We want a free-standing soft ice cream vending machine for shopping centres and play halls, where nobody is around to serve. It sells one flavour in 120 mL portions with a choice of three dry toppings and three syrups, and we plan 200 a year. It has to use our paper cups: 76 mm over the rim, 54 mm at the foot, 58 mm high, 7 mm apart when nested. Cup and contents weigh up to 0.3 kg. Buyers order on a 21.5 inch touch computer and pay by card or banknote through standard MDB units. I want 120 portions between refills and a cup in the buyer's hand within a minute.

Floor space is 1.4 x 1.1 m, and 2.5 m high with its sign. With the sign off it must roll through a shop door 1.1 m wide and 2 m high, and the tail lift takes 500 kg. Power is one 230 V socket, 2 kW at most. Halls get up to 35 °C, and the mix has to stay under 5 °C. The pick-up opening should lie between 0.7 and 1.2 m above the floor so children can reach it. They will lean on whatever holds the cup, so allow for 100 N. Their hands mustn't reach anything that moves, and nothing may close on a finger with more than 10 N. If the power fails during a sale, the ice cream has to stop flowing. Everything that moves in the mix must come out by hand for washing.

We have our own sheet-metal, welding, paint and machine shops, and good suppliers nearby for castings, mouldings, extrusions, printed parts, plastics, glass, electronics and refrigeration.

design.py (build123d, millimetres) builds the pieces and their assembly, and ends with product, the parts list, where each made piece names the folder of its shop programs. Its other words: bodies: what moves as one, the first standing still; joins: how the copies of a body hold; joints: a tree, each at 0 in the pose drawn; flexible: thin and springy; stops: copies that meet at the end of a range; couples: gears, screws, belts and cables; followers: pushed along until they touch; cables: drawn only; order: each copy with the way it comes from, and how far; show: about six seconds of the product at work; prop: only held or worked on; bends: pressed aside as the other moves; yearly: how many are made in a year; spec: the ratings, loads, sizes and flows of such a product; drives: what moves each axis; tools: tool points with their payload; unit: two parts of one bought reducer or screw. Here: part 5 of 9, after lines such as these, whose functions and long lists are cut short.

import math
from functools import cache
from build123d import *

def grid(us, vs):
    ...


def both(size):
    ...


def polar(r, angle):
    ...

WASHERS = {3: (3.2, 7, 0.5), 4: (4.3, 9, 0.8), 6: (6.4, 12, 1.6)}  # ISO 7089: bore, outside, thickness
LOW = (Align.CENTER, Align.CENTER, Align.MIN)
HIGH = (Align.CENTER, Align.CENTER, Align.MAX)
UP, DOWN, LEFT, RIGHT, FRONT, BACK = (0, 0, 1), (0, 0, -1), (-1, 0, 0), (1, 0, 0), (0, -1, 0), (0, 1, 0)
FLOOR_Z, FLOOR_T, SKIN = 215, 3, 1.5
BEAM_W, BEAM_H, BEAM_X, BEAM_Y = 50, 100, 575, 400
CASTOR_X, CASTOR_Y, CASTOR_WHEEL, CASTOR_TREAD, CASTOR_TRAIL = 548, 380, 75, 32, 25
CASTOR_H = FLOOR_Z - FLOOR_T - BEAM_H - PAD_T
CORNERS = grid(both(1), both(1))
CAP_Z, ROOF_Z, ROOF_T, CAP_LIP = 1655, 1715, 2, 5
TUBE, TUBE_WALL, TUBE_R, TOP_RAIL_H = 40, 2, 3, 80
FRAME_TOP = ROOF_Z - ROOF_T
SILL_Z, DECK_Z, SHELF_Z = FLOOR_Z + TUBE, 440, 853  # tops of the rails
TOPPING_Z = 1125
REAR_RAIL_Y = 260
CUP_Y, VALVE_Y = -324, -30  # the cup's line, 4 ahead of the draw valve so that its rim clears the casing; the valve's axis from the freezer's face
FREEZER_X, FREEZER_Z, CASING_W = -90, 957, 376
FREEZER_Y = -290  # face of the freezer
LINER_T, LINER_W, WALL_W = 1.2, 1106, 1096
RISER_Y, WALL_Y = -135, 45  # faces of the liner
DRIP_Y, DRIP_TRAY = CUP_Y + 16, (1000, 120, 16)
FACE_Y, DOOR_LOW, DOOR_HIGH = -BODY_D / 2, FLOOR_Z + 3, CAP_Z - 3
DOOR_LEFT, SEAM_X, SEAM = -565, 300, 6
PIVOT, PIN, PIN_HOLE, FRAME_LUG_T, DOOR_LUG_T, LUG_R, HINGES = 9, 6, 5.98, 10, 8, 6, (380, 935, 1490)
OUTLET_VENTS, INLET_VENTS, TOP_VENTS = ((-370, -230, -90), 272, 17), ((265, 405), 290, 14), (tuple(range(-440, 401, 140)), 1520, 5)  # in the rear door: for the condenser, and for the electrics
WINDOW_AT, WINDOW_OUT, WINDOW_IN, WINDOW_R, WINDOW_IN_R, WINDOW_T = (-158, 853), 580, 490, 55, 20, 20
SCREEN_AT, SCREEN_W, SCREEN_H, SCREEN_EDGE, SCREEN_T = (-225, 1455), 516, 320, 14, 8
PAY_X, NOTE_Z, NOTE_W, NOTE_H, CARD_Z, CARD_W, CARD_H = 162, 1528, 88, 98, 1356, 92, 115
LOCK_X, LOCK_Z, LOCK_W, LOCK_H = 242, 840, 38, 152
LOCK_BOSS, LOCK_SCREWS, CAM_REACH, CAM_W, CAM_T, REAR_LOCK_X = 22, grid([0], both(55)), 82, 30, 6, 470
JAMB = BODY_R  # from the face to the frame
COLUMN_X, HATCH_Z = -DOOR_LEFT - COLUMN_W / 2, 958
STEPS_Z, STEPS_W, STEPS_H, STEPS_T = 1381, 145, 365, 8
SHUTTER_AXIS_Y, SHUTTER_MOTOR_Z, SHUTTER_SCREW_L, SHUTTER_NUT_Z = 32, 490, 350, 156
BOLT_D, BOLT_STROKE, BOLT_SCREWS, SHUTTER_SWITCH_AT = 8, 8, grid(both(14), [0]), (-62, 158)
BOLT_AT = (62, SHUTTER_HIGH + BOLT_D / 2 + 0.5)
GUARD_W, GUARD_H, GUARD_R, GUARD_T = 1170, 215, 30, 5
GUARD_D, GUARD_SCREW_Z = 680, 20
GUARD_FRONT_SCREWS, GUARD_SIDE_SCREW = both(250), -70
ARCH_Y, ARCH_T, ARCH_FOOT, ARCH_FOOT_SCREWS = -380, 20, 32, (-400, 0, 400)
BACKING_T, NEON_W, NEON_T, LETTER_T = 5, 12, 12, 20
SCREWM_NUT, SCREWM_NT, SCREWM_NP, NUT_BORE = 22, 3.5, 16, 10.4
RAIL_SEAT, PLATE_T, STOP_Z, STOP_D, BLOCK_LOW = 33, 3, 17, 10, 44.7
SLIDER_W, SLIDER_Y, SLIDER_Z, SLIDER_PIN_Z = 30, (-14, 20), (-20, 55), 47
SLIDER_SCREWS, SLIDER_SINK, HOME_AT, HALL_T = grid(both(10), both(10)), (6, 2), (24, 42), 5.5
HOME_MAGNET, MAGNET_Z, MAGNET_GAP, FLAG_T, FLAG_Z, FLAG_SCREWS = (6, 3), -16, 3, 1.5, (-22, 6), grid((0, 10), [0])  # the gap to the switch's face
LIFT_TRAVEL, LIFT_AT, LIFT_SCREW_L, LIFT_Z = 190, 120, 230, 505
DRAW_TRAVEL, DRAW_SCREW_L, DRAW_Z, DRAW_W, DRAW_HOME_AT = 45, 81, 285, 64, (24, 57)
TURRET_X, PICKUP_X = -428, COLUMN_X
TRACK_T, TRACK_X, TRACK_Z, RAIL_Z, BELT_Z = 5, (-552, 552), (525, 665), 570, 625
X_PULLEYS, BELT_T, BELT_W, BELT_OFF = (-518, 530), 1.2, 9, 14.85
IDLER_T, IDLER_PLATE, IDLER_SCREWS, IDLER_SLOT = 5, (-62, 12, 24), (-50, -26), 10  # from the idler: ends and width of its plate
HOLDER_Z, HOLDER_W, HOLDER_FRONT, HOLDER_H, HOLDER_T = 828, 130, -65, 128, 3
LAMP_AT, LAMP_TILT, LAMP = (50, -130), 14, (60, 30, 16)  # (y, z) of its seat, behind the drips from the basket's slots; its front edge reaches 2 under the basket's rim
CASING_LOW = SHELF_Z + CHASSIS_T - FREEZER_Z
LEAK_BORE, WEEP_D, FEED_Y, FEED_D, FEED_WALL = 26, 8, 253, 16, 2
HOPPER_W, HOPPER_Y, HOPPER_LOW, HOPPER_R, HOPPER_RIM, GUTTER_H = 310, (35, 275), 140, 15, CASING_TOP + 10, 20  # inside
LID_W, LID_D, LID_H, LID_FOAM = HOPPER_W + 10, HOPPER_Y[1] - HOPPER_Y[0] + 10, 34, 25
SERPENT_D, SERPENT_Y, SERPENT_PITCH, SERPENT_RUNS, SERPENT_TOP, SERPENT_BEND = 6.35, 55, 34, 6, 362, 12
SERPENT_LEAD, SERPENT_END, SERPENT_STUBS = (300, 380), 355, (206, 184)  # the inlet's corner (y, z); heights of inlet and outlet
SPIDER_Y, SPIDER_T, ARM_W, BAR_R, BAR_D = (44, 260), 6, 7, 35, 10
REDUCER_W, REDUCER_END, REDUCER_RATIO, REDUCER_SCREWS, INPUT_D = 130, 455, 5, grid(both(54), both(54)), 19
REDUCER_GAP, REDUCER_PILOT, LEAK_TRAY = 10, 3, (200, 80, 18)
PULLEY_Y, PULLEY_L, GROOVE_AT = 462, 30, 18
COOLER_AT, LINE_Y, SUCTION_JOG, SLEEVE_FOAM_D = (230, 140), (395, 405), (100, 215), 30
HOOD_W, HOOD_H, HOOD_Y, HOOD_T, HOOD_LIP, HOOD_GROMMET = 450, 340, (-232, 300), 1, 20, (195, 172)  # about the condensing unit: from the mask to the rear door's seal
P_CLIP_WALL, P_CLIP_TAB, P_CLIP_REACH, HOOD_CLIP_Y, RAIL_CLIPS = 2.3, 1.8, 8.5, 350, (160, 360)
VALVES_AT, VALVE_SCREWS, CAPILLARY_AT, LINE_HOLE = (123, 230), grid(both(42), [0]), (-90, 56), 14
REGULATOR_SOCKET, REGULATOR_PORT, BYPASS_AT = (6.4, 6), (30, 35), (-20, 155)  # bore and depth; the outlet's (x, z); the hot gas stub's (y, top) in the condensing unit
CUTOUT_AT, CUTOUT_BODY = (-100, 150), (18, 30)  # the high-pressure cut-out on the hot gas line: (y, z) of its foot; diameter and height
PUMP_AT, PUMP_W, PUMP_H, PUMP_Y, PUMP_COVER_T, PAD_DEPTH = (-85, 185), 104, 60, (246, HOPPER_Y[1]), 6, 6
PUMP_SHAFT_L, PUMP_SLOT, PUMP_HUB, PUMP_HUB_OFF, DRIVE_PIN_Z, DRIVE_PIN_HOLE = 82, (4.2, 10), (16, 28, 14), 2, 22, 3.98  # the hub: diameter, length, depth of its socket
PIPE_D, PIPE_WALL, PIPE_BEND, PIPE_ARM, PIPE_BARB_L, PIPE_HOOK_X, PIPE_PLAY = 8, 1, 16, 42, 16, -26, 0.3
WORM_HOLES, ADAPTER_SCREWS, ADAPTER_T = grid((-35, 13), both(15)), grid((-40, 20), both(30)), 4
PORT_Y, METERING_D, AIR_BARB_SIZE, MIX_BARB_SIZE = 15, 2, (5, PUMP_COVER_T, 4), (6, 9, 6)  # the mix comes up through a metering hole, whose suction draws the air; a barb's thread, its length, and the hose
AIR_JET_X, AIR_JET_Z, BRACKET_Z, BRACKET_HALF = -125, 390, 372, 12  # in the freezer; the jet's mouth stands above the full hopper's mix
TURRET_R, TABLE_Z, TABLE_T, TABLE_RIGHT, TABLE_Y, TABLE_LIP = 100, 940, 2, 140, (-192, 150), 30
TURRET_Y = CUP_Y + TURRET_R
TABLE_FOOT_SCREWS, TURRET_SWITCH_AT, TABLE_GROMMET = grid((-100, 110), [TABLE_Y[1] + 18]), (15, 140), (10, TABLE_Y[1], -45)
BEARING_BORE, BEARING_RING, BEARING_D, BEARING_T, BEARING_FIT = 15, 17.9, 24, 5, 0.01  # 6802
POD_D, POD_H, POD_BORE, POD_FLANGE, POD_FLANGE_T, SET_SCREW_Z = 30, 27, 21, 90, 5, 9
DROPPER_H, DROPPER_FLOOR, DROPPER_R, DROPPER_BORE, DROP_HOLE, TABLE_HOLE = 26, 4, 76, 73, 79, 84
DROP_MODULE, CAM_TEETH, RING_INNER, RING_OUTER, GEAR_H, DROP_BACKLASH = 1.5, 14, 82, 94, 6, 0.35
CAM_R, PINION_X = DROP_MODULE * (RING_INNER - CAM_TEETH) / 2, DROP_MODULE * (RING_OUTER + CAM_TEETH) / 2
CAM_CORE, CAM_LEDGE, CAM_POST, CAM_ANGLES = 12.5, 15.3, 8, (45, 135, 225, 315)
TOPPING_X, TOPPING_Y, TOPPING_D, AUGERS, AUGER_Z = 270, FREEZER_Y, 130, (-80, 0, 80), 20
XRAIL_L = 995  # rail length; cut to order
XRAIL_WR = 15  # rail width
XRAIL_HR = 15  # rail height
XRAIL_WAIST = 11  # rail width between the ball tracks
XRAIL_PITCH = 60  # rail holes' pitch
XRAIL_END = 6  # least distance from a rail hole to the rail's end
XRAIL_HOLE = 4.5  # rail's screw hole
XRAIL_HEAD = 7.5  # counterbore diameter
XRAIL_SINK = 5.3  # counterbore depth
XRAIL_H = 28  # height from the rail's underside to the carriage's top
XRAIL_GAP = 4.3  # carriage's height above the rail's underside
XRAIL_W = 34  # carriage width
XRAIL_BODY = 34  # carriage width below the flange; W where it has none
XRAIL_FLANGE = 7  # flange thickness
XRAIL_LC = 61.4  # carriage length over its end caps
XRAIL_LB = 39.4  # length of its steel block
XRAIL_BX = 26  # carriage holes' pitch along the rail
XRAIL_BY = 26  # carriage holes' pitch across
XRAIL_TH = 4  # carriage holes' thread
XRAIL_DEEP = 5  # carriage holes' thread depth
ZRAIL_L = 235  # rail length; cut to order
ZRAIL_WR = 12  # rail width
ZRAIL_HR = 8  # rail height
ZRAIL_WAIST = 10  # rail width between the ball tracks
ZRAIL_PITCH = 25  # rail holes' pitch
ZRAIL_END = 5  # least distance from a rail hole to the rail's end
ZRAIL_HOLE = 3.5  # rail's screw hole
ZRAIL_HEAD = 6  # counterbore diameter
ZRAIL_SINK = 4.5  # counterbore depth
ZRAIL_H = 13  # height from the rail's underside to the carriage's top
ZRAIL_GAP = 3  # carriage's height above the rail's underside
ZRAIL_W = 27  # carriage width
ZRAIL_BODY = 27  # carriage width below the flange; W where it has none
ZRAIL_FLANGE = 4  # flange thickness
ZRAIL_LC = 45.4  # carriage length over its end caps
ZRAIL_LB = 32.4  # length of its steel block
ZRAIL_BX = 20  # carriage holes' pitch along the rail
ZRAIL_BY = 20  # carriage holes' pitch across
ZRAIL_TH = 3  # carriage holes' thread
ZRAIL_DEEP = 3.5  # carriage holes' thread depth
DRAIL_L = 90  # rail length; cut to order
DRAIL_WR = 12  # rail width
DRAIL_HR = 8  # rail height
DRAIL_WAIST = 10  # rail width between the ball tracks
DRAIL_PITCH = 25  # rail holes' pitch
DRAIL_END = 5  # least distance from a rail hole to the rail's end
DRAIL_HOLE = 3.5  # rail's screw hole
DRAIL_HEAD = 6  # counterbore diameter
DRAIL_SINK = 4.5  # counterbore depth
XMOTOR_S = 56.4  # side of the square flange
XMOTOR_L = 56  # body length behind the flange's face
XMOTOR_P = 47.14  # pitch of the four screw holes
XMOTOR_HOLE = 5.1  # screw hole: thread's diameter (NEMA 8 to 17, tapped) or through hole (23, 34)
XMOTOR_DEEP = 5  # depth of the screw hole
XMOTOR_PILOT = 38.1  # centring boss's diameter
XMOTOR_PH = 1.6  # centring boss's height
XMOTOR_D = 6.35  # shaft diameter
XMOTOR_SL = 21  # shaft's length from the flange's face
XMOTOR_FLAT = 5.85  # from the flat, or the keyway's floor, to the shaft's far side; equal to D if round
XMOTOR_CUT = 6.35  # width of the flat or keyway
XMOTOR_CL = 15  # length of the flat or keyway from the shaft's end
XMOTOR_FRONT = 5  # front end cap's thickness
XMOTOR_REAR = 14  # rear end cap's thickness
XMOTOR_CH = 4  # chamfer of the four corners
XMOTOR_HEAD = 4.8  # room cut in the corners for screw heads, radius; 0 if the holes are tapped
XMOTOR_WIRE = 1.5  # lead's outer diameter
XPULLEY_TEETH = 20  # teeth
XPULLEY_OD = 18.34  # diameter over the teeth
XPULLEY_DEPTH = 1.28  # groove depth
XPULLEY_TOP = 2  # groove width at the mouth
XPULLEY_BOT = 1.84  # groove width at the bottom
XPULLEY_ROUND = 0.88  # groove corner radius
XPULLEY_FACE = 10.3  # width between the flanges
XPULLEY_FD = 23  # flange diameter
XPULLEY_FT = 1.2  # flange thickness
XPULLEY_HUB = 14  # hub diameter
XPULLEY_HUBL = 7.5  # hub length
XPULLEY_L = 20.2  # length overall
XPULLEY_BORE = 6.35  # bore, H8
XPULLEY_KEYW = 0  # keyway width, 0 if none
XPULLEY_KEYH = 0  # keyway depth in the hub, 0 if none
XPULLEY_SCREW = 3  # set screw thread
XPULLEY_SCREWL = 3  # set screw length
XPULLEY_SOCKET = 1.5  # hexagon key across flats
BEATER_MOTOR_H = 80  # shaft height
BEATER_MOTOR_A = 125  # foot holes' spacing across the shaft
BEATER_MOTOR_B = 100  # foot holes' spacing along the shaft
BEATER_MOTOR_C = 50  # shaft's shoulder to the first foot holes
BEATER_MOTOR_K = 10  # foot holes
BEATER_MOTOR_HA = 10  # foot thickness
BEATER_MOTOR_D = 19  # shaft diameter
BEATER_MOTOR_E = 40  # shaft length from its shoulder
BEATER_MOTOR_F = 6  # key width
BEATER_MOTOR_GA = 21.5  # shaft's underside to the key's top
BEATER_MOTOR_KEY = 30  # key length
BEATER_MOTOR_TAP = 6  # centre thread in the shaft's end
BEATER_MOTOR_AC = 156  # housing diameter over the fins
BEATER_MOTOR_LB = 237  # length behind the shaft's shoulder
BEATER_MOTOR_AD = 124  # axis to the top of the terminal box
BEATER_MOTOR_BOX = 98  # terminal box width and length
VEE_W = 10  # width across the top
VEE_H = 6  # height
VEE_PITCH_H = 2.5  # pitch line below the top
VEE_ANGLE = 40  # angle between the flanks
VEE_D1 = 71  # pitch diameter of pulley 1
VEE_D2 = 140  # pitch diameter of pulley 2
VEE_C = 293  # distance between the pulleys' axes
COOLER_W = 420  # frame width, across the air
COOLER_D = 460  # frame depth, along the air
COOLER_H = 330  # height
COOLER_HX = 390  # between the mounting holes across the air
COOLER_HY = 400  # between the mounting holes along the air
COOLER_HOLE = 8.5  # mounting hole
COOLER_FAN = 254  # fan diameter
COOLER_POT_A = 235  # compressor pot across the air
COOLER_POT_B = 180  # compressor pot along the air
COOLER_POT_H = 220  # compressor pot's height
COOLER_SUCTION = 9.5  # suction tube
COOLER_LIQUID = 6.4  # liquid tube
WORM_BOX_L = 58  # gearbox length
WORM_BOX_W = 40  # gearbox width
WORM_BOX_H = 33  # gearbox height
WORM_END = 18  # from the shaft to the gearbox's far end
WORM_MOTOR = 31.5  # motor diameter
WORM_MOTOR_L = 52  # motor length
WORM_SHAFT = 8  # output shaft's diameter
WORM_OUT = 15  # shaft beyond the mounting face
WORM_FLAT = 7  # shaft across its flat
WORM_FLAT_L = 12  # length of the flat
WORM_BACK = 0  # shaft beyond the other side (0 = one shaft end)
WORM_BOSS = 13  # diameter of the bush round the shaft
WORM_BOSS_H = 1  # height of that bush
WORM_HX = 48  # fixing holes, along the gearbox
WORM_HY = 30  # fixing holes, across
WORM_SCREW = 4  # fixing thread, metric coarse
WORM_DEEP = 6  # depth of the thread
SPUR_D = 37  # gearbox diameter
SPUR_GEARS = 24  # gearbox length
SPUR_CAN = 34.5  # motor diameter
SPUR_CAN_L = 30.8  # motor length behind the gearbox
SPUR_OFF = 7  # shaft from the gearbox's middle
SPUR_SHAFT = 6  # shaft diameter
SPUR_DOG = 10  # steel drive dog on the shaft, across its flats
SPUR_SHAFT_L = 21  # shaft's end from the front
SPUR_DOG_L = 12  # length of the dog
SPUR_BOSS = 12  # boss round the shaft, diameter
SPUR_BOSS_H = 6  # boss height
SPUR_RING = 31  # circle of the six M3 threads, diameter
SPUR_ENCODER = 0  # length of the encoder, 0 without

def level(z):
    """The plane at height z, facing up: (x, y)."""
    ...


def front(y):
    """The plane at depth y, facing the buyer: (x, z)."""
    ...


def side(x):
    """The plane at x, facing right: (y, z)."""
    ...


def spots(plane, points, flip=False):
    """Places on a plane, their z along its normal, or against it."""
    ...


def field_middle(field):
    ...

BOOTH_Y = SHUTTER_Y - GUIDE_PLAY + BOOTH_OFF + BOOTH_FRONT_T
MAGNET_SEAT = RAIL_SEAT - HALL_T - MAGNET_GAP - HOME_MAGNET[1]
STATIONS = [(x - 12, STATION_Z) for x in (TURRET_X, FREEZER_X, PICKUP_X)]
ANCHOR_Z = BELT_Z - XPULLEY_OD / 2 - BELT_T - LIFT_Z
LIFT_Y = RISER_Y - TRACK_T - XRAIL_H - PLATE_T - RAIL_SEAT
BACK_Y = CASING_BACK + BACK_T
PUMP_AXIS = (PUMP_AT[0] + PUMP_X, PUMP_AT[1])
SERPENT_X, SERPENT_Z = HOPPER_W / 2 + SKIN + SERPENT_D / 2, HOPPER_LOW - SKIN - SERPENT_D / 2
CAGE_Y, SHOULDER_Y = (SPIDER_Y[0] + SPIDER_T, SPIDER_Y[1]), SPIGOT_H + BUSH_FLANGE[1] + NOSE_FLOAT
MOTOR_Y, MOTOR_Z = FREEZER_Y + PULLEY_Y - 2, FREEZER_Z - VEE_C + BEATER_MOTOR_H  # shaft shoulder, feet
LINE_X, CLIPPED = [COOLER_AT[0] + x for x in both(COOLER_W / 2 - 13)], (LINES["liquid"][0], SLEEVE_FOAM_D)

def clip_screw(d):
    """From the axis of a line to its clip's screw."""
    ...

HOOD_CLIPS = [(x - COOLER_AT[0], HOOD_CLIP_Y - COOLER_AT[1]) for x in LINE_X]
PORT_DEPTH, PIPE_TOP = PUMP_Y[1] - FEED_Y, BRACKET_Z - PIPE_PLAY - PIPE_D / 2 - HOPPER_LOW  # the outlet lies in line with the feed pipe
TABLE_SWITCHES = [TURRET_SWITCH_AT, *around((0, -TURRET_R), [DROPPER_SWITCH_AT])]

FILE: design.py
# ---- Units as sold ----


def xrail_helper(length, play):  # the rail's section, grown by the play, drawn along x
    w, n, h = XRAIL_WR / 2 + play, XRAIL_WAIST / 2 + play, XRAIL_HR
    with BuildPart() as bar:
        with BuildSketch(Plane.YZ):
            with BuildLine():
                Polyline((0, -play), (w, -play), (w, h * 0.45), (n, h * 0.58), (n, h * 0.68), (w, h * 0.8), (w, h * 0.95 + play), (w - h * 0.05, h + play), (0, h + play), close=True)
            make_face()
            mirror(about=Plane.YZ)
        extrude(amount=length / 2, both=True)
    return bar.part


@cache
def make_xrail_rail():
    count = int((XRAIL_L - 2 * XRAIL_END) // XRAIL_PITCH) + 1
    with BuildPart() as rail:
        add(xrail_helper(XRAIL_L, 0))
        with Locations((0, 0, XRAIL_HR)):
            with GridLocations(XRAIL_PITCH, 1, count, 1):
                CounterBoreHole(XRAIL_HOLE / 2, XRAIL_HEAD / 2, XRAIL_SINK)
    return rail.part


@cache
def make_xrail_carriage():
    with BuildPart() as carriage:
        with Locations((0, 0, XRAIL_H)):
            Box(XRAIL_LB, XRAIL_BODY, XRAIL_H - XRAIL_GAP, align=(Align.CENTER, Align.CENTER, Align.MAX))
            Box(XRAIL_LB, XRAIL_W, XRAIL_FLANGE, align=(Align.CENTER, Align.CENTER, Align.MAX))
        chamfer(carriage.edges().filter_by(Axis.X).group_by(Axis.Z)[-1], XRAIL_H * 0.02)
        with Locations((0, 0, XRAIL_GAP)):  # the plastic end caps, a little smaller than the block
            Box(XRAIL_LC, XRAIL_BODY * 0.97, (XRAIL_H - XRAIL_GAP) * 0.95, align=(Align.CENTER, Align.CENTER, Align.MIN))
        with Locations((XRAIL_LC / 2 - XRAIL_H * 0.04, 0, XRAIL_GAP), (XRAIL_H * 0.04 - XRAIL_LC / 2, 0, XRAIL_GAP)):  # the line between cap and end seal
            Box(0.3, XRAIL_W, XRAIL_H, align=(Align.CENTER, Align.CENTER, Align.MIN), mode=Mode.SUBTRACT)
            Box(0.3, XRAIL_BODY * 0.94, (XRAIL_H - XRAIL_GAP) * 0.92, align=(Align.CENTER, Align.CENTER, Align.MIN))
        add(xrail_helper(XRAIL_LC, 0.15), mode=Mode.SUBTRACT)
        with Locations((0, 0, XRAIL_H - XRAIL_DEEP / 2)):
            with GridLocations(XRAIL_BX, XRAIL_BY, 2, 2):
                Cylinder(XRAIL_TH / 2, XRAIL_DEEP, mode=Mode.SUBTRACT)
    return carriage.part


def zrail_helper(length, play):  # the rail's section, grown by the play, drawn along x
    w, n, h = ZRAIL_WR / 2 + play, ZRAIL_WAIST / 2 + play, ZRAIL_HR
    with BuildPart() as bar:
        with BuildSketch(Plane.YZ):
            with BuildLine():
                Polyline((0, -play), (w, -play), (w, h * 0.45), (n, h * 0.58), (n, h * 0.68), (w, h * 0.8), (w, h * 0.95 + play), (w - h * 0.05, h + play), (0, h + play), close=True)
            make_face()
            mirror(about=Plane.YZ)
        extrude(amount=length / 2, both=True)
    return bar.part


@cache
def make_zrail_rail():
    count = int((ZRAIL_L - 2 * ZRAIL_END) // ZRAIL_PITCH) + 1
    with BuildPart() as rail:
        add(zrail_helper(ZRAIL_L, 0))
        with Locations((0, 0, ZRAIL_HR)):
            with GridLocations(ZRAIL_PITCH, 1, count, 1):
                CounterBoreHole(ZRAIL_HOLE / 2, ZRAIL_HEAD / 2, ZRAIL_SINK)
    return rail.part


@cache
def make_zrail_carriage():
    with BuildPart() as carriage:
        with Locations((0, 0, ZRAIL_H)):
            Box(ZRAIL_LB, ZRAIL_BODY, ZRAIL_H - ZRAIL_GAP, align=(Align.CENTER, Align.CENTER, Align.MAX))
            Box(ZRAIL_LB, ZRAIL_W, ZRAIL_FLANGE, align=(Align.CENTER, Align.CENTER, Align.MAX))
        chamfer(carriage.edges().filter_by(Axis.X).group_by(Axis.Z)[-1], ZRAIL_H * 0.02)
        with Locations((0, 0, ZRAIL_GAP)):  # the plastic end caps, a little smaller than the block
            Box(ZRAIL_LC, ZRAIL_BODY * 0.97, (ZRAIL_H - ZRAIL_GAP) * 0.95, align=(Align.CENTER, Align.CENTER, Align.MIN))
        with Locations((ZRAIL_LC / 2 - ZRAIL_H * 0.04, 0, ZRAIL_GAP), (ZRAIL_H * 0.04 - ZRAIL_LC / 2, 0, ZRAIL_GAP)):  # the line between cap and end seal
            Box(0.3, ZRAIL_W, ZRAIL_H, align=(Align.CENTER, Align.CENTER, Align.MIN), mode=Mode.SUBTRACT)
            Box(0.3, ZRAIL_BODY * 0.94, (ZRAIL_H - ZRAIL_GAP) * 0.92, align=(Align.CENTER, Align.CENTER, Align.MIN))
        add(zrail_helper(ZRAIL_LC, 0.15), mode=Mode.SUBTRACT)
        with Locations((0, 0, ZRAIL_H - ZRAIL_DEEP / 2)):
            with GridLocations(ZRAIL_BX, ZRAIL_BY, 2, 2):
                Cylinder(ZRAIL_TH / 2, ZRAIL_DEEP, mode=Mode.SUBTRACT)
    return carriage.part


def drail_helper(length, play):  # the rail's section, grown by the play, drawn along x
    w, n, h = DRAIL_WR / 2 + play, DRAIL_WAIST / 2 + play, DRAIL_HR
    with BuildPart() as bar:
        with BuildSketch(Plane.YZ):
            with BuildLine():
                Polyline((0, -play), (w, -play), (w, h * 0.45), (n, h * 0.58), (n, h * 0.68), (w, h * 0.8), (w, h * 0.95 + play), (w - h * 0.05, h + play), (0, h + play), close=True)
            make_face()
            mirror(about=Plane.YZ)
        extrude(amount=length / 2, both=True)
    return bar.part


@cache
def make_drail_rail():
    count = int((DRAIL_L - 2 * DRAIL_END) // DRAIL_PITCH) + 1
    with BuildPart() as rail:
        add(drail_helper(DRAIL_L, 0))
        with Locations((0, 0, DRAIL_HR)):
            with GridLocations(DRAIL_PITCH, 1, count, 1):
                CounterBoreHole(DRAIL_HOLE / 2, DRAIL_HEAD / 2, DRAIL_SINK)
    return rail.part


def xmotor_helper(top, tall):
    """A length of the body behind the flange, with room for the screw heads."""
    with BuildPart() as block:
        with Locations((0, 0, top - tall / 2)):
            Box(XMOTOR_S, XMOTOR_S, tall)
        chamfer(block.edges().filter_by(Axis.Z), XMOTOR_CH)
        if XMOTOR_HEAD:
            for a in (45, 135, 225, 315):
                with Locations(Location((0, 0, 0), (0, 0, a)) * Location((XMOTOR_P * 0.7071, 0, top - tall / 2))):
                    Cylinder(XMOTOR_HEAD, tall, mode=Mode.SUBTRACT)
                    Box(XMOTOR_S, 2 * XMOTOR_HEAD, tall, align=(Align.MIN, Align.CENTER, Align.CENTER), mode=Mode.SUBTRACT)
    return block.part


@cache
def make_xmotor_caps():
    with BuildPart() as caps:
        with Locations((0, 0, -XMOTOR_FRONT / 2)):
            Box(XMOTOR_S, XMOTOR_S, XMOTOR_FRONT)
        chamfer(caps.edges().filter_by(Axis.Z), XMOTOR_CH)
        with Locations((0, 0, XMOTOR_PH / 2)):
            Cylinder(XMOTOR_PILOT / 2, XMOTOR_PH)
        with Locations((0, 0, XMOTOR_PH)):
            Hole(XMOTOR_D / 2 + 0.1, XMOTOR_PH + XMOTOR_FRONT - 1)
            CounterBoreHole(XMOTOR_D / 2 + 0.1, XMOTOR_D * 0.9, 0.6, XMOTOR_PH + 1)  # shallow recess in front of the bearing
        with Locations(*[(x, y, 0) for x in (-XMOTOR_P / 2, XMOTOR_P / 2) for y in (-XMOTOR_P / 2, XMOTOR_P / 2)]):
            Hole(XMOTOR_HOLE / 2, XMOTOR_DEEP)
        add(xmotor_helper(XMOTOR_REAR - XMOTOR_L, XMOTOR_REAR))
        with Locations((0, -XMOTOR_S / 2, XMOTOR_REAR * 0.6 - XMOTOR_L)):
            Box(4 * XMOTOR_WIRE + 1.5, 4, XMOTOR_WIRE + 1.5, mode=Mode.SUBTRACT)  # where the leads come out
        if not XMOTOR_HEAD:
            with Locations(*[(x, y, -XMOTOR_L + 0.6) for x in (-XMOTOR_P / 2, XMOTOR_P / 2) for y in (-XMOTOR_P / 2, XMOTOR_P / 2)]):
                Cylinder((XMOTOR_S - XMOTOR_P) / 4, 1.2, mode=Mode.SUBTRACT)  # the case screws' heads lie in these
    return caps.part


@cache
def make_xmotor_stator():
    return xmotor_helper(-XMOTOR_FRONT, XMOTOR_L - XMOTOR_FRONT - XMOTOR_REAR)


@cache
def make_xmotor_shaft():
    low = 1.2 - XMOTOR_FRONT
    with BuildPart() as shaft:
        with Locations((0, 0, (XMOTOR_SL + low) / 2)):
            Cylinder(XMOTOR_D / 2, XMOTOR_SL - low)
        chamfer(shaft.edges().group_by(Axis.Z)[-1], 0.06 * XMOTOR_D)
        if XMOTOR_FLAT < XMOTOR_D:
            with Locations((0, XMOTOR_FLAT - XMOTOR_D / 2, XMOTOR_SL - XMOTOR_CL / 2)):
                Box(XMOTOR_CUT, XMOTOR_D, XMOTOR_CL, align=(Align.CENTER, Align.MIN, Align.CENTER), mode=Mode.SUBTRACT)
    return shaft.part


@cache
def make_xmotor_leads():
    with BuildPart() as leads:  # the first 12 mm of about 300
        with Locations(*[Location((k * XMOTOR_WIRE * 1.05, -XMOTOR_S / 2 - 5, XMOTOR_REAR * 0.6 - XMOTOR_L), (90, 0, 0)) for k in (-1.5, -0.5, 0.5, 1.5)]):
            Cylinder(XMOTOR_WIRE / 2, 14)
    return leads.part


@cache
def make_xpulley_pulley():
    with BuildSketch() as groove:
        Polygon((0.3, XPULLEY_TOP / 2), (-XPULLEY_DEPTH, XPULLEY_BOT / 2), (-XPULLEY_DEPTH, -XPULLEY_BOT / 2), (0.3, -XPULLEY_TOP / 2), align=None)
        fillet(groove.vertices().sort_by(Axis.X)[:2], XPULLEY_ROUND)
    with BuildPart() as pulley:
        with Locations((0, 0, XPULLEY_HUBL)):
            Cylinder(XPULLEY_OD / 2 - XPULLEY_DEPTH - 0.4, XPULLEY_L - XPULLEY_HUBL, align=(Align.CENTER, Align.CENTER, Align.MIN))
        with Locations((0, 0, XPULLEY_HUBL), (0, 0, XPULLEY_L - XPULLEY_FT)):
            Cylinder(XPULLEY_FD / 2, XPULLEY_FT, align=(Align.CENTER, Align.CENTER, Align.MIN))
        Cylinder(XPULLEY_HUB / 2, XPULLEY_HUBL, align=(Align.CENTER, Align.CENTER, Align.MIN))
        Cylinder(XPULLEY_BORE / 2, 3 * XPULLEY_L, mode=Mode.SUBTRACT)
        if XPULLEY_KEYW:
            with Locations((XPULLEY_BORE / 4 + XPULLEY_KEYH / 2, 0, 0)):
                Box(XPULLEY_BORE / 2 + XPULLEY_KEYH, XPULLEY_KEYW, 3 * XPULLEY_L, mode=Mode.SUBTRACT)
        for turn in (0, 90):  # threaded holes for the set screws
            with Locations(Location((0, 0, XPULLEY_HUBL / 2), (0, 0, turn)) * Location((0, 0, 0), (0, 90, 0))):
                Cylinder(XPULLEY_SCREW / 2 + 0.03, XPULLEY_HUB, align=(Align.CENTER, Align.CENTER, Align.MIN), mode=Mode.SUBTRACT)
        with BuildSketch(Plane.XY.offset(XPULLEY_HUBL + XPULLEY_FT)):
            Circle(XPULLEY_OD / 2)
            Circle(XPULLEY_OD / 2 - XPULLEY_DEPTH - 0.4, mode=Mode.SUBTRACT)
            with PolarLocations(XPULLEY_OD / 2, XPULLEY_TEETH):
                add(groove.sketch, mode=Mode.SUBTRACT)
        extrude(amount=XPULLEY_FACE)
    return pulley.part


@cache
def make_xpulley_set_screws():
    with BuildPart() as screws:
        for turn, start in ((0, XPULLEY_BORE / 2 + XPULLEY_KEYH), (90, XPULLEY_BORE / 2)):  # one bears on the key, if any, the other on the shaft
            with BuildSketch(Plane(Location((0, 0, XPULLEY_HUBL / 2), (0, 0, turn)) * Location((start, 0, 0), (0, 90, 0)))):
                Circle(XPULLEY_SCREW / 2)
            extrude(amount=XPULLEY_SCREWL)
            with BuildSketch(Plane(Location((0, 0, XPULLEY_HUBL / 2), (0, 0, turn)) * Location((start + XPULLEY_SCREWL, 0, 0), (0, 90, 0)))):
                RegularPolygon(XPULLEY_SOCKET / 2, 6, major_radius=False)
            extrude(amount=-XPULLEY_SCREWL / 2, mode=Mode.SUBTRACT)
    return screws.part


def beater_motor_helper(part):
    return part.moved(Plane(origin=(0, 0, BEATER_MOTOR_H), x_dir=(0, 1, 0), z_dir=(1, 0, 0)).location)  # drawn upright, then laid on its feet


@cache
def make_beater_motor_housing():
    front, back = -0.14 * BEATER_MOTOR_AC, -BEATER_MOTOR_LB + 0.4 * BEATER_MOTOR_AC  # the finned part
    with BuildPart() as housing:
        with Locations((0, 0, front)):
            Cylinder(BEATER_MOTOR_AC * 0.44, front - back, align=(Align.CENTER, Align.CENTER, Align.MAX))
            Cylinder(BEATER_MOTOR_AC * 0.48, BEATER_MOTOR_AC * 0.12, align=(Align.CENTER, Align.CENTER, Align.MAX))  # front shield
            Cylinder(BEATER_MOTOR_AC * 0.46, BEATER_MOTOR_AC * 0.09, align=(Align.CENTER, Align.CENTER, Align.MIN))
            Cylinder(BEATER_MOTOR_AC * 0.2, -front - 1, align=(Align.CENTER, Align.CENTER, Align.MIN))  # bearing seat
        long = BEATER_MOTOR_B + 3 * BEATER_MOTOR_K
        with Locations((0, -BEATER_MOTOR_H, -BEATER_MOTOR_C - BEATER_MOTOR_B / 2)):
            with Locations((BEATER_MOTOR_A / 2 + 1.4 * BEATER_MOTOR_K, 0, 0)):
                Box(BEATER_MOTOR_A / 2 + 1.4 * BEATER_MOTOR_K - 0.26 * BEATER_MOTOR_AC, BEATER_MOTOR_HA, long, align=(Align.MAX, Align.MIN, Align.CENTER))  # feet
            with Locations((-BEATER_MOTOR_A / 2 - 1.4 * BEATER_MOTOR_K, 0, 0)):
                Box(BEATER_MOTOR_A / 2 + 1.4 * BEATER_MOTOR_K - 0.26 * BEATER_MOTOR_AC, BEATER_MOTOR_HA, long, align=(Align.MIN, Align.MIN, Align.CENTER))
            with Locations((0.3 * BEATER_MOTOR_AC, 0, 0), (-0.3 * BEATER_MOTOR_AC, 0, 0)):
                Box(0.08 * BEATER_MOTOR_AC, BEATER_MOTOR_H - 0.25 * BEATER_MOTOR_AC, long, align=(Align.CENTER, Align.MIN, Align.CENTER))
        with Locations(*[Location((x, -BEATER_MOTOR_H, z), (90, 0, 0)) for x in (-BEATER_MOTOR_A / 2, BEATER_MOTOR_A / 2) for z in (-BEATER_MOTOR_C, -BEATER_MOTOR_C - BEATER_MOTOR_B)]):
            Cylinder(BEATER_MOTOR_K / 2, 3 * BEATER_MOTOR_HA, mode=Mode.SUBTRACT)
        with Locations((0, BEATER_MOTOR_AD - 1, front - BEATER_MOTOR_BOX * 0.62)):
            Box(BEATER_MOTOR_BOX, BEATER_MOTOR_AD - BEATER_MOTOR_AC * 0.4, BEATER_MOTOR_BOX, align=(Align.CENTER, Align.MAX, Align.CENTER))  # terminal box
        with Locations((0, BEATER_MOTOR_AD - 4, front - BEATER_MOTOR_BOX * 0.62)):
            Box(BEATER_MOTOR_BOX + 4, 8, BEATER_MOTOR_BOX + 4)  # its lid
            with GridLocations(BEATER_MOTOR_BOX - 10, 0.1, 2, 1):
                with Locations((0, 4, BEATER_MOTOR_BOX / 2 - 5), (0, 4, 5 - BEATER_MOTOR_BOX / 2)):
                    Box(6, 2, 6, mode=Mode.SUBTRACT)  # screws, sunk
        with Locations(Location((BEATER_MOTOR_BOX / 2, (BEATER_MOTOR_AD + BEATER_MOTOR_AC / 2) / 2 - 4, front - BEATER_MOTOR_BOX * 0.62), (0, 90, 0))):
            Cylinder(BEATER_MOTOR_AD * 0.08, 6)  # cable entry, plugged
        Cylinder(BEATER_MOTOR_D / 2 + 0.1, 3 * BEATER_MOTOR_LB, mode=Mode.SUBTRACT)
        with Locations((0, 0, (front + back) / 2)):
            Cylinder(0.22 * BEATER_MOTOR_AC + 0.5, (front - back) / 2 + 6, mode=Mode.SUBTRACT)  # the rotor's room
        with BuildSketch(Plane.XY.offset(front)):
            with PolarLocations(BEATER_MOTOR_AC * 0.45, 36):
                Rectangle(BEATER_MOTOR_AC * 0.1, BEATER_MOTOR_AC * 0.018)
        extrude(amount=back - front)  # cooling fins
    return beater_motor_helper(housing.part)


@cache
def make_beater_motor_cowl():
    with BuildPart() as cowl:
        with Locations((0, 0, -BEATER_MOTOR_LB)):
            Cylinder(BEATER_MOTOR_AC / 2, BEATER_MOTOR_AC * 0.4, align=(Align.CENTER, Align.CENTER, Align.MIN))
        fillet(cowl.edges().group_by(Axis.Z)[0], BEATER_MOTOR_AC * 0.05)
        with Locations((0, 0, 3 - BEATER_MOTOR_LB)):
            Cylinder(BEATER_MOTOR_AC * 0.47, BEATER_MOTOR_AC, align=(Align.CENTER, Align.CENTER, Align.MIN), mode=Mode.SUBTRACT)
        with BuildSketch(Plane.XY.offset(-BEATER_MOTOR_LB)):
            for k in (0.36, 0.3, 0.24, 0.18, 0.12):
                Circle(BEATER_MOTOR_AC * (k + 0.018))
                Circle(BEATER_MOTOR_AC * (k - 0.018), mode=Mode.SUBTRACT)
            with PolarLocations(0, 3):
                Rectangle(BEATER_MOTOR_AC, BEATER_MOTOR_AC * 0.04, mode=Mode.SUBTRACT)  # spokes
        extrude(amount=4, mode=Mode.SUBTRACT)  # air grille
    return beater_motor_helper(cowl.part)

@cache
def make_beater_motor_shaft():
    with BuildPart() as shaft:
        with Locations((0, 0, BEATER_MOTOR_E)):
            Cylinder(BEATER_MOTOR_D / 2, BEATER_MOTOR_E + BEATER_MOTOR_LB - 0.1 * BEATER_MOTOR_AC, align=(Align.CENTER, Align.CENTER, Align.MAX))
        chamfer(shaft.edges().group_by(Axis.Z)[-1], BEATER_MOTOR_D * 0.05)
        with Locations((0, BEATER_MOTOR_GA - BEATER_MOTOR_D / 2, BEATER_MOTOR_E / 2)):
            Box(BEATER_MOTOR_F, BEATER_MOTOR_D / 2, BEATER_MOTOR_KEY, align=(Align.CENTER, Align.MAX, Align.CENTER))  # key
        with Locations((0, 0, BEATER_MOTOR_E)):
            Cylinder(BEATER_MOTOR_TAP / 2, 4 * BEATER_MOTOR_TAP, mode=Mode.SUBTRACT)
        with Locations((0, 0, 0.13 * BEATER_MOTOR_AC - BEATER_MOTOR_LB / 2)):
            Cylinder(0.22 * BEATER_MOTOR_AC, BEATER_MOTOR_LB / 2 - 0.27 * BEATER_MOTOR_AC)  # rotor
        with Locations((0, 0, -BEATER_MOTOR_LB + 0.2 * BEATER_MOTOR_AC)):
            Cylinder(BEATER_MOTOR_AC * 0.1, BEATER_MOTOR_AC * 0.16)  # fan
            with PolarLocations(BEATER_MOTOR_AC * 0.22, 7):
                Box(BEATER_MOTOR_AC * 0.28, 3, BEATER_MOTOR_AC * 0.16)
    return beater_motor_helper(shaft.part)


@cache
def make_vee_belt():
    a = math.asin((VEE_D1 - VEE_D2) / 2 / VEE_C)  # slope of the runs
    r1, r2 = VEE_D1 / 2, VEE_D2 / 2
    top1, top2 = (r1 * math.sin(a), r1 * math.cos(a)), (VEE_C + r2 * math.sin(a), r2 * math.cos(a))
    low = VEE_W / 2 - VEE_H * math.tan(math.radians(VEE_ANGLE / 2))  # half the width at the bottom
    up, down = VEE_PITCH_H, VEE_PITCH_H - VEE_H
    with BuildPart() as belt:
        with BuildLine() as pitch_line:
            Line(top1, top2)
            ThreePointArc(top2, (VEE_C + r2, 0), (top2[0], -top2[1]))
            Line((top2[0], -top2[1]), (top1[0], -top1[1]))
            ThreePointArc((top1[0], -top1[1]), (-r1, 0), top1)
        with BuildSketch(Plane(origin=(*top1, 0), x_dir=(math.sin(a), math.cos(a), 0), z_dir=(math.cos(a), -math.sin(a), 0))):
            with BuildLine():  # the section, its top outwards
                Polyline((up, -VEE_W / 2), (up, VEE_W / 2), (down, low), (down, -low), close=True)
            make_face()
        sweep(path=pitch_line.wire())
    return belt.part


def cooler_helper(points, d):
    with BuildPart() as pipe:
        with BuildLine() as path:
            FilletPolyline(*points, radius=12)
        with BuildSketch(Plane(path.line @ 0, z_dir=path.line % 0)):
            Circle(d / 2)
        sweep(path=path.line)
    return pipe.part


@cache
def make_cooler_frame():
    low = (Align.CENTER, Align.MIN, Align.MIN)
    front, mid = -COOLER_D / 2, COOLER_H / 2 + 10  # the air inlet; the fan's height
    with BuildPart() as frame:
        with Locations((0, front, 18)):  # a folded tray on two feet
            Box(COOLER_W - 60, COOLER_D, 2, align=low)
        with Locations((COOLER_W / 2 - 31, front, 0), (31 - COOLER_W / 2, front, 0)):
            Box(2, COOLER_D, 20, align=low)
        with Locations((COOLER_W / 2 - 16, front, 0), (16 - COOLER_W / 2, front, 0)):
            Box(32, COOLER_D, 2, align=low)
        with GridLocations(COOLER_HX, COOLER_HY, 2, 2):
            Cylinder(COOLER_HOLE / 2, 10, mode=Mode.SUBTRACT)
        with Locations((0, front + 8, 20)):  # the condenser's fins
            Box(COOLER_W - 80, 60, COOLER_H - 20, align=low)
        with Locations((0, front + 8, mid)):
            with GridLocations(6, 1, int((COOLER_W - 90) / 6), 1):
                Box(3, 8, COOLER_H - 30, mode=Mode.SUBTRACT)
        with Locations(*[Location((s * (COOLER_W / 2 - 40), front + y, z), (90, 0, 0)) for s in (-1, 1) for y in (24, 52) for z in range(55, int(COOLER_H) - 20, 50)]):
            Torus(12.5, 4.7)  # the tube's return bends
        with Locations((0, front + 68, 20)):  # the fan's shroud
            Box(COOLER_W - 80, 20, COOLER_H - 20, align=low)
        with Locations((0, front + 68, 21.5)):
            Box(COOLER_W - 83, 18.5, COOLER_H - 23, align=low, mode=Mode.SUBTRACT)
        with Locations(Location((0, front + 100.5, mid), (90, 0, 0))):
            Cylinder(COOLER_FAN / 2 + 5.5, 28)
            Cylinder(COOLER_FAN / 2 + 4, 32, mode=Mode.SUBTRACT)
        with Locations(Location((0, front + 116, mid), (0, 45, 0)), Location((0, front + 116, mid), (0, -45, 0))):  # the motor's bracket
            Box(COOLER_FAN + 10, 3, 14)
        with BuildSketch(Plane((0, front + 116, mid), z_dir=(0, 1, 0))):  # the guard's rings
            for r in range(COOLER_FAN // 2 - 5, 40, -10):
                Circle(r + 1)
                Circle(r - 1, mode=Mode.SUBTRACT)
        extrude(amount=2)
        with Locations(Location((0, front + 137, mid), (90, 0, 0))):  # the fan's motor and shaft
            Cylinder(38, 45)
        with Locations(Location((0, front + 102, mid), (90, 0, 0))):
            Cylinder(3, 30)
    return frame.part


@cache
def make_cooler_fan():
    with BuildPart() as fan:
        with PolarLocations(0, 5):
            with Locations(Location((COOLER_FAN / 4 + 8, 0, 0), (32, 0, 0))):
                Box(COOLER_FAN / 2 - 16, COOLER_FAN * 0.2, 1.5)
        Cylinder(COOLER_FAN / 2, 40, mode=Mode.INTERSECT)
        Cylinder(24, 22)
        Cylinder(3.1, 60, mode=Mode.SUBTRACT)
    return Part() + Location((0, 100 - COOLER_D / 2, COOLER_H / 2 + 10), (90, 0, 0)) * fan.part


@cache
def make_cooler_compressor():
    with BuildPart() as compressor:
        y = 172 - COOLER_D / 2 + COOLER_POT_B / 2
        with BuildSketch(Plane((0, y, 36))):
            Ellipse(COOLER_POT_A / 2, COOLER_POT_B / 2)
        extrude(amount=COOLER_POT_H)
        fillet(compressor.edges().group_by(Axis.Z)[0] + compressor.edges().group_by(Axis.Z)[-1], 0.18 * COOLER_POT_B)
        with BuildSketch(Plane((0, y, 36 + 0.4 * COOLER_POT_H))):  # the weld between the two shells
            Ellipse(COOLER_POT_A / 2 + 3, COOLER_POT_B / 2 + 3)
        extrude(amount=5)
        with Locations((0, y, 34.5)):  # the foot plate on four rubber feet
            Box(COOLER_POT_A - 10, COOLER_POT_B - 10, 3)
        with Locations((0, y, 29)):
            with GridLocations(COOLER_POT_A - 32, COOLER_POT_B - 32, 2, 2):
                Cylinder(10, 18)
        with Locations((0, y + COOLER_POT_B / 2 + 6, 36 + 0.62 * COOLER_POT_H)):  # the terminal box
            Box(62, 40, 56)
        fillet(compressor.faces().sort_by(Axis.Y)[-1].edges(), 4)
    return compressor.part


@cache
def make_cooler_pipes():
    side, pot, back = COOLER_W / 2 - 13, 172 - COOLER_D / 2 + COOLER_POT_B / 2, COOLER_D / 2
    with BuildPart() as pipes:
        add(cooler_helper([(-COOLER_POT_A / 2, pot, 130), (-side, pot, 130), (-side, 38 - COOLER_D / 2, 130), (40 - COOLER_W / 2, 38 - COOLER_D / 2, 130)], COOLER_LIQUID))  # hot gas to the condenser
        with Locations((-side, BYPASS_AT[0], 130)):  # a tee for the bypass
            Cylinder(SERPENT_D / 2, BYPASS_AT[1] - 130, align=LOW)
        with Locations((-side, *CUTOUT_AT)):  # the sealed high-pressure cut-out on its stub
            Cylinder(SERPENT_D / 2, CUTOUT_AT[1] - 130, align=HIGH)
            Cylinder(CUTOUT_BODY[0] / 2, CUTOUT_BODY[1], align=LOW)
        add(cooler_helper([(40 - COOLER_W / 2, 38 - COOLER_D / 2, 80), (-side, 38 - COOLER_D / 2, 80), (-side, back, 80)], COOLER_LIQUID))  # liquid out, through the drier
        with Locations(Location((-side, pot - 20, 80), (90, 0, 0))):
            Cylinder(10, 90)
        add(cooler_helper([(COOLER_POT_A / 2, pot, 140), (side, pot, 140), (side, back, 140)], COOLER_SUCTION))  # suction in, through the accumulator
        with Locations(Location((side, pot + 90, 140), (90, 0, 0))):
            Cylinder(20, 110)
        add(make_cooler_compressor(), mode=Mode.SUBTRACT)
    return pipes.part


@cache
def make_worm_gearbox():
    mid = WORM_END - WORM_BOX_L / 2
    with BuildPart() as gearbox:
        with Locations((mid, 0, -WORM_BOX_H / 2)):
            Box(WORM_BOX_L, WORM_BOX_W, WORM_BOX_H)
        fillet(gearbox.edges().filter_by(Axis.Z), 3)
        with BuildSketch(Plane.XY.offset(-2)):
            with Locations((mid, 0)):
                RectangleRounded(WORM_BOX_L, WORM_BOX_W, 3)
                RectangleRounded(WORM_BOX_L - 0.8, WORM_BOX_W - 0.8, 2.6, mode=Mode.SUBTRACT)
        extrude(amount=-0.4, mode=Mode.SUBTRACT)  # the joint under the cover plate
        with Locations((0, 0, WORM_BOSS_H / 2)):
            Cylinder(WORM_BOSS / 2, WORM_BOSS_H)
        with Locations((0, 0, -WORM_BOX_H / 2)):
            Cylinder(WORM_SHAFT / 2 + 0.05, 2 * WORM_BOX_H, mode=Mode.SUBTRACT)
        with Locations(*[(mid + x * WORM_HX / 2, y * WORM_HY / 2, -WORM_DEEP / 2) for x in (-1, 1) for y in (-1, 1)]):
            Cylinder(WORM_SCREW / 2, WORM_DEEP, mode=Mode.SUBTRACT)
    return gearbox.part


@cache
def make_worm_motor():
    back = WORM_END - WORM_BOX_L - WORM_MOTOR_L
    with BuildPart() as motor:
        with Locations(Location((back + WORM_MOTOR_L / 2, 0, -WORM_BOX_H / 2), (0, 90, 0))):
            Cylinder(WORM_MOTOR / 2, WORM_MOTOR_L)
        fillet(motor.faces().sort_by(Axis.X)[0].edges(), 1.5)
        with Locations(Location((back - 1.2, 0, -WORM_BOX_H / 2), (0, 90, 0))):
            Cylinder(WORM_MOTOR * 0.2, 2.4)  # the rear bearing
    return motor.part


@cache
def make_worm_tags():
    back = WORM_END - WORM_BOX_L - WORM_MOTOR_L
    with BuildPart() as tags:
        with Locations((back - 4, WORM_MOTOR * 0.33, -WORM_BOX_H / 2), (back - 4, -WORM_MOTOR * 0.33, -WORM_BOX_H / 2)):
            Box(8, 0.5, 2.8)
            Cylinder(0.6, 3, rotation=(90, 0, 0), mode=Mode.SUBTRACT)
    return tags.part


@cache
def make_worm_shaft():
    with BuildPart() as shaft:
        with Locations((0, 0, (WORM_OUT - WORM_BOX_H - WORM_BACK) / 2)):
            Cylinder(WORM_SHAFT / 2, WORM_OUT + WORM_BOX_H + WORM_BACK)
        chamfer(shaft.edges().filter_by(GeomType.CIRCLE), 0.4)
        with Locations((WORM_FLAT, 0, WORM_OUT - WORM_FLAT_L / 2)):
            Box(WORM_SHAFT, WORM_SHAFT, WORM_FLAT_L, mode=Mode.SUBTRACT)
        if WORM_BACK:
            with Locations((WORM_FLAT, 0, WORM_FLAT_L / 2 - WORM_BOX_H - WORM_BACK)):
                Box(WORM_SHAFT, WORM_SHAFT, WORM_FLAT_L, mode=Mode.SUBTRACT)
    return shaft.part


@cache
def make_spur_motor():
    end = -SPUR_GEARS - SPUR_CAN_L
    top = Align.CENTER, Align.CENTER, Align.MAX
    with BuildPart() as motor:
        with Locations((0, -SPUR_OFF, 0)):
            Cylinder(SPUR_D / 2, 3, align=top)  # front plate
            Cylinder(SPUR_D / 2 - 0.3, SPUR_GEARS, align=top)
            with Locations((0, 0, 1 - SPUR_GEARS)):
                Cylinder(SPUR_D / 2, 1, align=top)
            with Locations((0, 0, -SPUR_GEARS)):
                Cylinder(SPUR_CAN / 2, SPUR_CAN_L, align=top)
            with PolarLocations(SPUR_RING / 2, 6, 30):
                Cylinder(1.5, 6, mode=Mode.SUBTRACT)
        fillet(motor.edges().filter_by(GeomType.CIRCLE).group_by(Axis.Z)[0], 2)
        Cylinder(SPUR_BOSS / 2, SPUR_BOSS_H, align=(Align.CENTER, Align.CENTER, Align.MIN))
        Cylinder(SPUR_SHAFT / 2 + 0.03, 2 * SPUR_BOSS_H, mode=Mode.SUBTRACT)
        with Locations((0, -SPUR_OFF, end)):
            Cylinder(5, 2.5, align=top)  # rear bearing
        with Locations((-11, -SPUR_OFF, end), (11, -SPUR_OFF, end)):
            Box(0.5, 3, 6, align=top)  # terminals
        if SPUR_ENCODER:
            with Locations((0, -SPUR_OFF, end - 2.5)):
                Cylinder(SPUR_CAN / 2 - 1, 1.6, align=top)  # its board, on the rear bearing and terminals
                Cylinder(7, SPUR_ENCODER - 2.5, align=top)  # magnet on the motor's rear shaft
                with Locations((0, -11, 0)):
                    Box(15, 6, 7, align=top)  # plug for six wires
    return motor.part


@cache
def make_spur_shaft():
    with BuildPart() as shaft:
        with Locations((0, 0, -SPUR_BOSS_H + 0.1)):
            Cylinder(SPUR_SHAFT / 2, SPUR_SHAFT_L + SPUR_BOSS_H - 0.1, align=(Align.CENTER, Align.CENTER, Align.MIN))
        with BuildSketch(level(SPUR_SHAFT_L)):
            RegularPolygon(SPUR_DOG / 2, 6, major_radius=False)
        extrude(amount=-SPUR_DOG_L)
        chamfer(shaft.edges().group_by(Axis.Z)[-1], 0.8)
    return shaft.part


# ---- Where the pieces stand ----

ALONG_Y, UPRIGHT, HALF_TURN = Rot(0, 0, 90), Rot(0, 90, 0), Rot(0, 0, 180)
CASTORS = [Pos(i * CASTOR_X, j * CASTOR_Y, CASTOR_H) for i, j in CORNERS]
BEAM_Z, TOP_RAIL_Z = FLOOR_Z - FLOOR_T - BEAM_H / 2, FRAME_TOP - TOP_RAIL_H / 2
FACE, INNER_FACE = front(FACE_Y), front(FACE_Y + SKIN)
SIDES = (Location(), HALF_TURN)  # front and rear
JAMB_FACE, REAR_FIELDS = front(FACE_Y + JAMB).location, [HALF_TURN * spots(INNER_FACE, [field_middle(field)], True)[0] for field in (OUTLET_VENTS, INLET_VENTS, TOP_VENTS)]
PIVOTS = [turn * Pos(DOOR_LEFT + PIVOT, FACE_Y + PIVOT, z) for turn in SIDES for z in HINGES]
LOCKS = [turn * spots(FACE, [(x, LOCK_Z)])[0] for turn, x in zip(SIDES, (LOCK_X, REAR_LOCK_X))]
WINDOW, SCREEN, NOTES, CARDS, HATCH_FACE, STEPS = spots(FACE, [WINDOW_AT, SCREEN_AT, (PAY_X, NOTE_Z), (PAY_X, CARD_Z), (COLUMN_X, HATCH_Z), (COLUMN_X, STEPS_Z)])
HATCH = Pos(COLUMN_X, FACE_Y, HATCH_Z)
SHUTTER_MOTOR = HATCH * Pos(0, SHUTTER_AXIS_Y, SHUTTER_MOTOR_Z)
SHUTTER_NUT = HATCH * Pos(0, SHUTTER_AXIS_Y, SHUTTER_NUT_Z)
SHUTTER_LOCK, SHUTTER_SWITCH = (HATCH * place for place in spots(front(BOOTH_Y), [BOLT_AT, SHUTTER_SWITCH_AT], True))


def within(datum, places):
    return [datum * place for place in places]


def on_washers(d, places):
    return [place * Pos(0, 0, WASHERS[d][2]) for place in places]


def from_inside(datum, points, depth=SKIN):
    """Places behind a door's skin."""
    return within(datum, spots(level(-depth), points, True))
ROOF = Pos(0, 0, ROOF_Z)
ARCH_BACK = ROOF * front(ARCH_Y).location
SIGN = ARCH_BACK * Pos(0, 0, ARCH_T)
NEON = SIGN * Pos(0, 0, BACKING_T)
GUARD_SPOTS = [ROOF * turn * place for turn in SIDES for place in (*(Pos(x, GUARD_T - GUARD_D / 2, 0) for x in GUARD_FRONT_SCREWS),
                                                                   *(Location((way * (GUARD_W / 2 - GUARD_T), GUARD_SIDE_SCREW, 0), 90 * way) for way in both(1)))]
TRACK, TRACK_FACE = front(RISER_Y), front(RISER_Y - TRACK_T)
X_MOTOR, X_IDLER = spots(TRACK, [(X_PULLEYS[0], BELT_Z)])[0], spots(TRACK_FACE.offset(IDLER_T), [(X_PULLEYS[1], BELT_Z)])[0]
FREEZER = Pos(FREEZER_X, FREEZER_Y, FREEZER_Z)
LIFT, DRAW = Pos(FREEZER_X, LIFT_Y, LIFT_Z), FREEZER * Location((0, VALVE_Y, DRAW_Z), (0, 180, 0))
LIFT_SLIDER, DRAW_SLIDER = LIFT * Pos(0, 0, BLOCK_LOW + LIFT_AT), DRAW * Pos(0, 0, BLOCK_LOW + DRAW_TRAVEL)
ON_RAIL, SEAT = Plane((0, RAIL_SEAT, 0), UP, FRONT).location, front(RAIL_SEAT)
ANCHOR, HOLDER = LIFT * Pos(0, RAIL_SEAT + PLATE_T, ANCHOR_Z), Pos(FREEZER_X, CUP_Y, HOLDER_Z)
LAMP_SEAT = HOLDER * Location((0, *LAMP_AT), (LAMP_TILT, 0, 0))
NUT_SCREWS = spots(level(SLIDER_Z[0] - SCREWM_NT), grid([0], both(SCREWM_NP / 2)), True)
SLIDER_MAGNET, FLAG_SPOTS = spots(front(MAGNET_SEAT), [(HOME_AT[0], MAGNET_Z)], True)[0], spots(side(SLIDER_W / 2 + FLAG_T), FLAG_SCREWS)
STATION_SPOTS = [place * ALONG_Y for place in spots(TRACK_FACE, STATIONS)]
BARREL = FREEZER * Plane((0, 0, 0), UP, BACK).location
DRIPS, LEAKS = Pos(0, DRIP_Y, DECK_Z + LINER_T), FREEZER * Pos(0, BACK_Y + 1 + LEAK_TRAY[1] / 2, CASING_LOW)
PISTON = FREEZER * Pos(0, VALVE_Y, 0)
LID = FREEZER * Pos(0, sum(HOPPER_Y) / 2, HOPPER_RIM + LID_FOAM + 2 * LINER_T) * Rot(-90, 0, 0)
PUMP, PUMP_BODY, PUMP_FACE = (FREEZER * spots(front(y), [PUMP_AT])[0] for y in (HOPPER_Y[1] + PAD_DEPTH, *PUMP_Y[::-1]))
PUMP_MOTOR = FREEZER * spots(front(BACK_Y + ADAPTER_T), [PUMP_AXIS])[0]
PUMP_HUB_AT, NIPPLE = PUMP_MOTOR * Pos(0, 0, PUMP_HUB_OFF), FREEZER * Pos(0, FEED_Y, HOPPER_LOW)
AIR_BARB, MIX_BARB = PUMP_FACE * Pos(0, -PORT_Y, PUMP_COVER_T), PUMP_BODY * spots(front(PUMP_H / 2), [(0, PORT_DEPTH)], True)[0]
AIR_JET, PIPE_HOOK = FREEZER * Pos(AIR_JET_X, FEED_Y, AIR_JET_Z), FREEZER * Pos(PIPE_HOOK_X, FEED_Y, BRACKET_Z)
PIPE_BARB = NIPPLE * spots(side(-PIPE_ARM), [(0, PIPE_TOP)], True)[0]
BEATER_MOTOR = Plane((FREEZER_X, MOTOR_Y, MOTOR_Z), BACK, DOWN).location
PULLEYS = [Plane((FREEZER_X, FREEZER_Y + PULLEY_Y, FREEZER_Z - VEE_C), DOWN, BACK).location, BARREL * Pos(0, 0, PULLEY_Y)]
PULLEY_SCREW = spots(side(INPUT_D / 2 + 2.5 + 6), [(0, 6)])[0]
ARMS = [BARREL * Rot(0, 0, 120 * k) for k in range(3)]
BARS = [arm * Pos(BAR_R, 0, CAGE_Y[0]) for arm in ARMS]
COOLER = Pos(*COOLER_AT, FLOOR_Z)
REAR_RAIL_FACE = front(REAR_RAIL_Y + TUBE / 2)
LINE_CLIPS = [[COOLER * Pos(*HOOD_CLIPS[0], HOOD_H), *spots(REAR_RAIL_FACE, [(LINE_X[0], SHELF_Z - TUBE / 2)], True)],
              [COOLER * Pos(*HOOD_CLIPS[1], HOOD_H) * HALF_TURN, *(Plane((x, REAR_RAIL_Y + TUBE / 2, SHELF_Z - TUBE / 2 - clip_screw(SLEEVE_FOAM_D)), UP, BACK).location for x in RAIL_CLIPS)]]
VALVES = FREEZER * spots(front(BACK_Y), [VALVES_AT], True)[0] * HALF_TURN
REGULATOR = FREEZER * Plane((SERPENT_X, SERPENT_END, SERPENT_STUBS[1]), LEFT, BACK).location
BYPASS = COOLER * Pos(LINE_X[0] - COOLER_AT[0], *BYPASS_AT) * ALONG_Y
TABLE = Pos(TURRET_X, TURRET_Y, TABLE_Z)
TURRET_MOTOR = TABLE * Location((0, 0, -TABLE_T), -90)
TURRET_HUB, TURRET_SWITCH = TABLE * Rot(0, 0, -90), TABLE * Location(TURRET_SWITCH_AT, -90)
TURRET_BEARINGS = [TABLE * Pos(0, 0, z) for z in (0, POD_H - BEARING_T)]
DROPPER = TABLE * Pos(0, -TURRET_R, -TABLE_T - DROPPER_H)
DROPPER_MOTOR = DROPPER * Location((PINION_X, 0, 0), -90)
DROPPER_SWITCH = TABLE * Location(TABLE_SWITCHES[1], CAM_ANGLES[-1] - 90)
# the ring stands with one of its inner gaps on the first cam; each further cam is turned to mesh
RING_TURN = CAM_ANGLES[0]
CAMS = [DROPPER * Location((*polar(CAM_R, angle), DROPPER_FLOOR), angle + (k % 2) * 180 / CAM_TEETH) for k, angle in enumerate(CAM_ANGLES)]
PINION_TURN = Rot(0, 0, 270 + 180 / CAM_TEETH - RING_TURN * RING_OUTER / CAM_TEETH)
TOPPINGS = Pos(TOPPING_X, TOPPING_Y, TOPPING_Z)
HOUSINGS = [TOPPINGS * Pos(x, TOPPING_D, AUGER_Z) for x in AUGERS]
AUGER_MOTORS = [housing * Plane((0, 0, 0), LEFT, FRONT).location for housing in HOUSINGS]
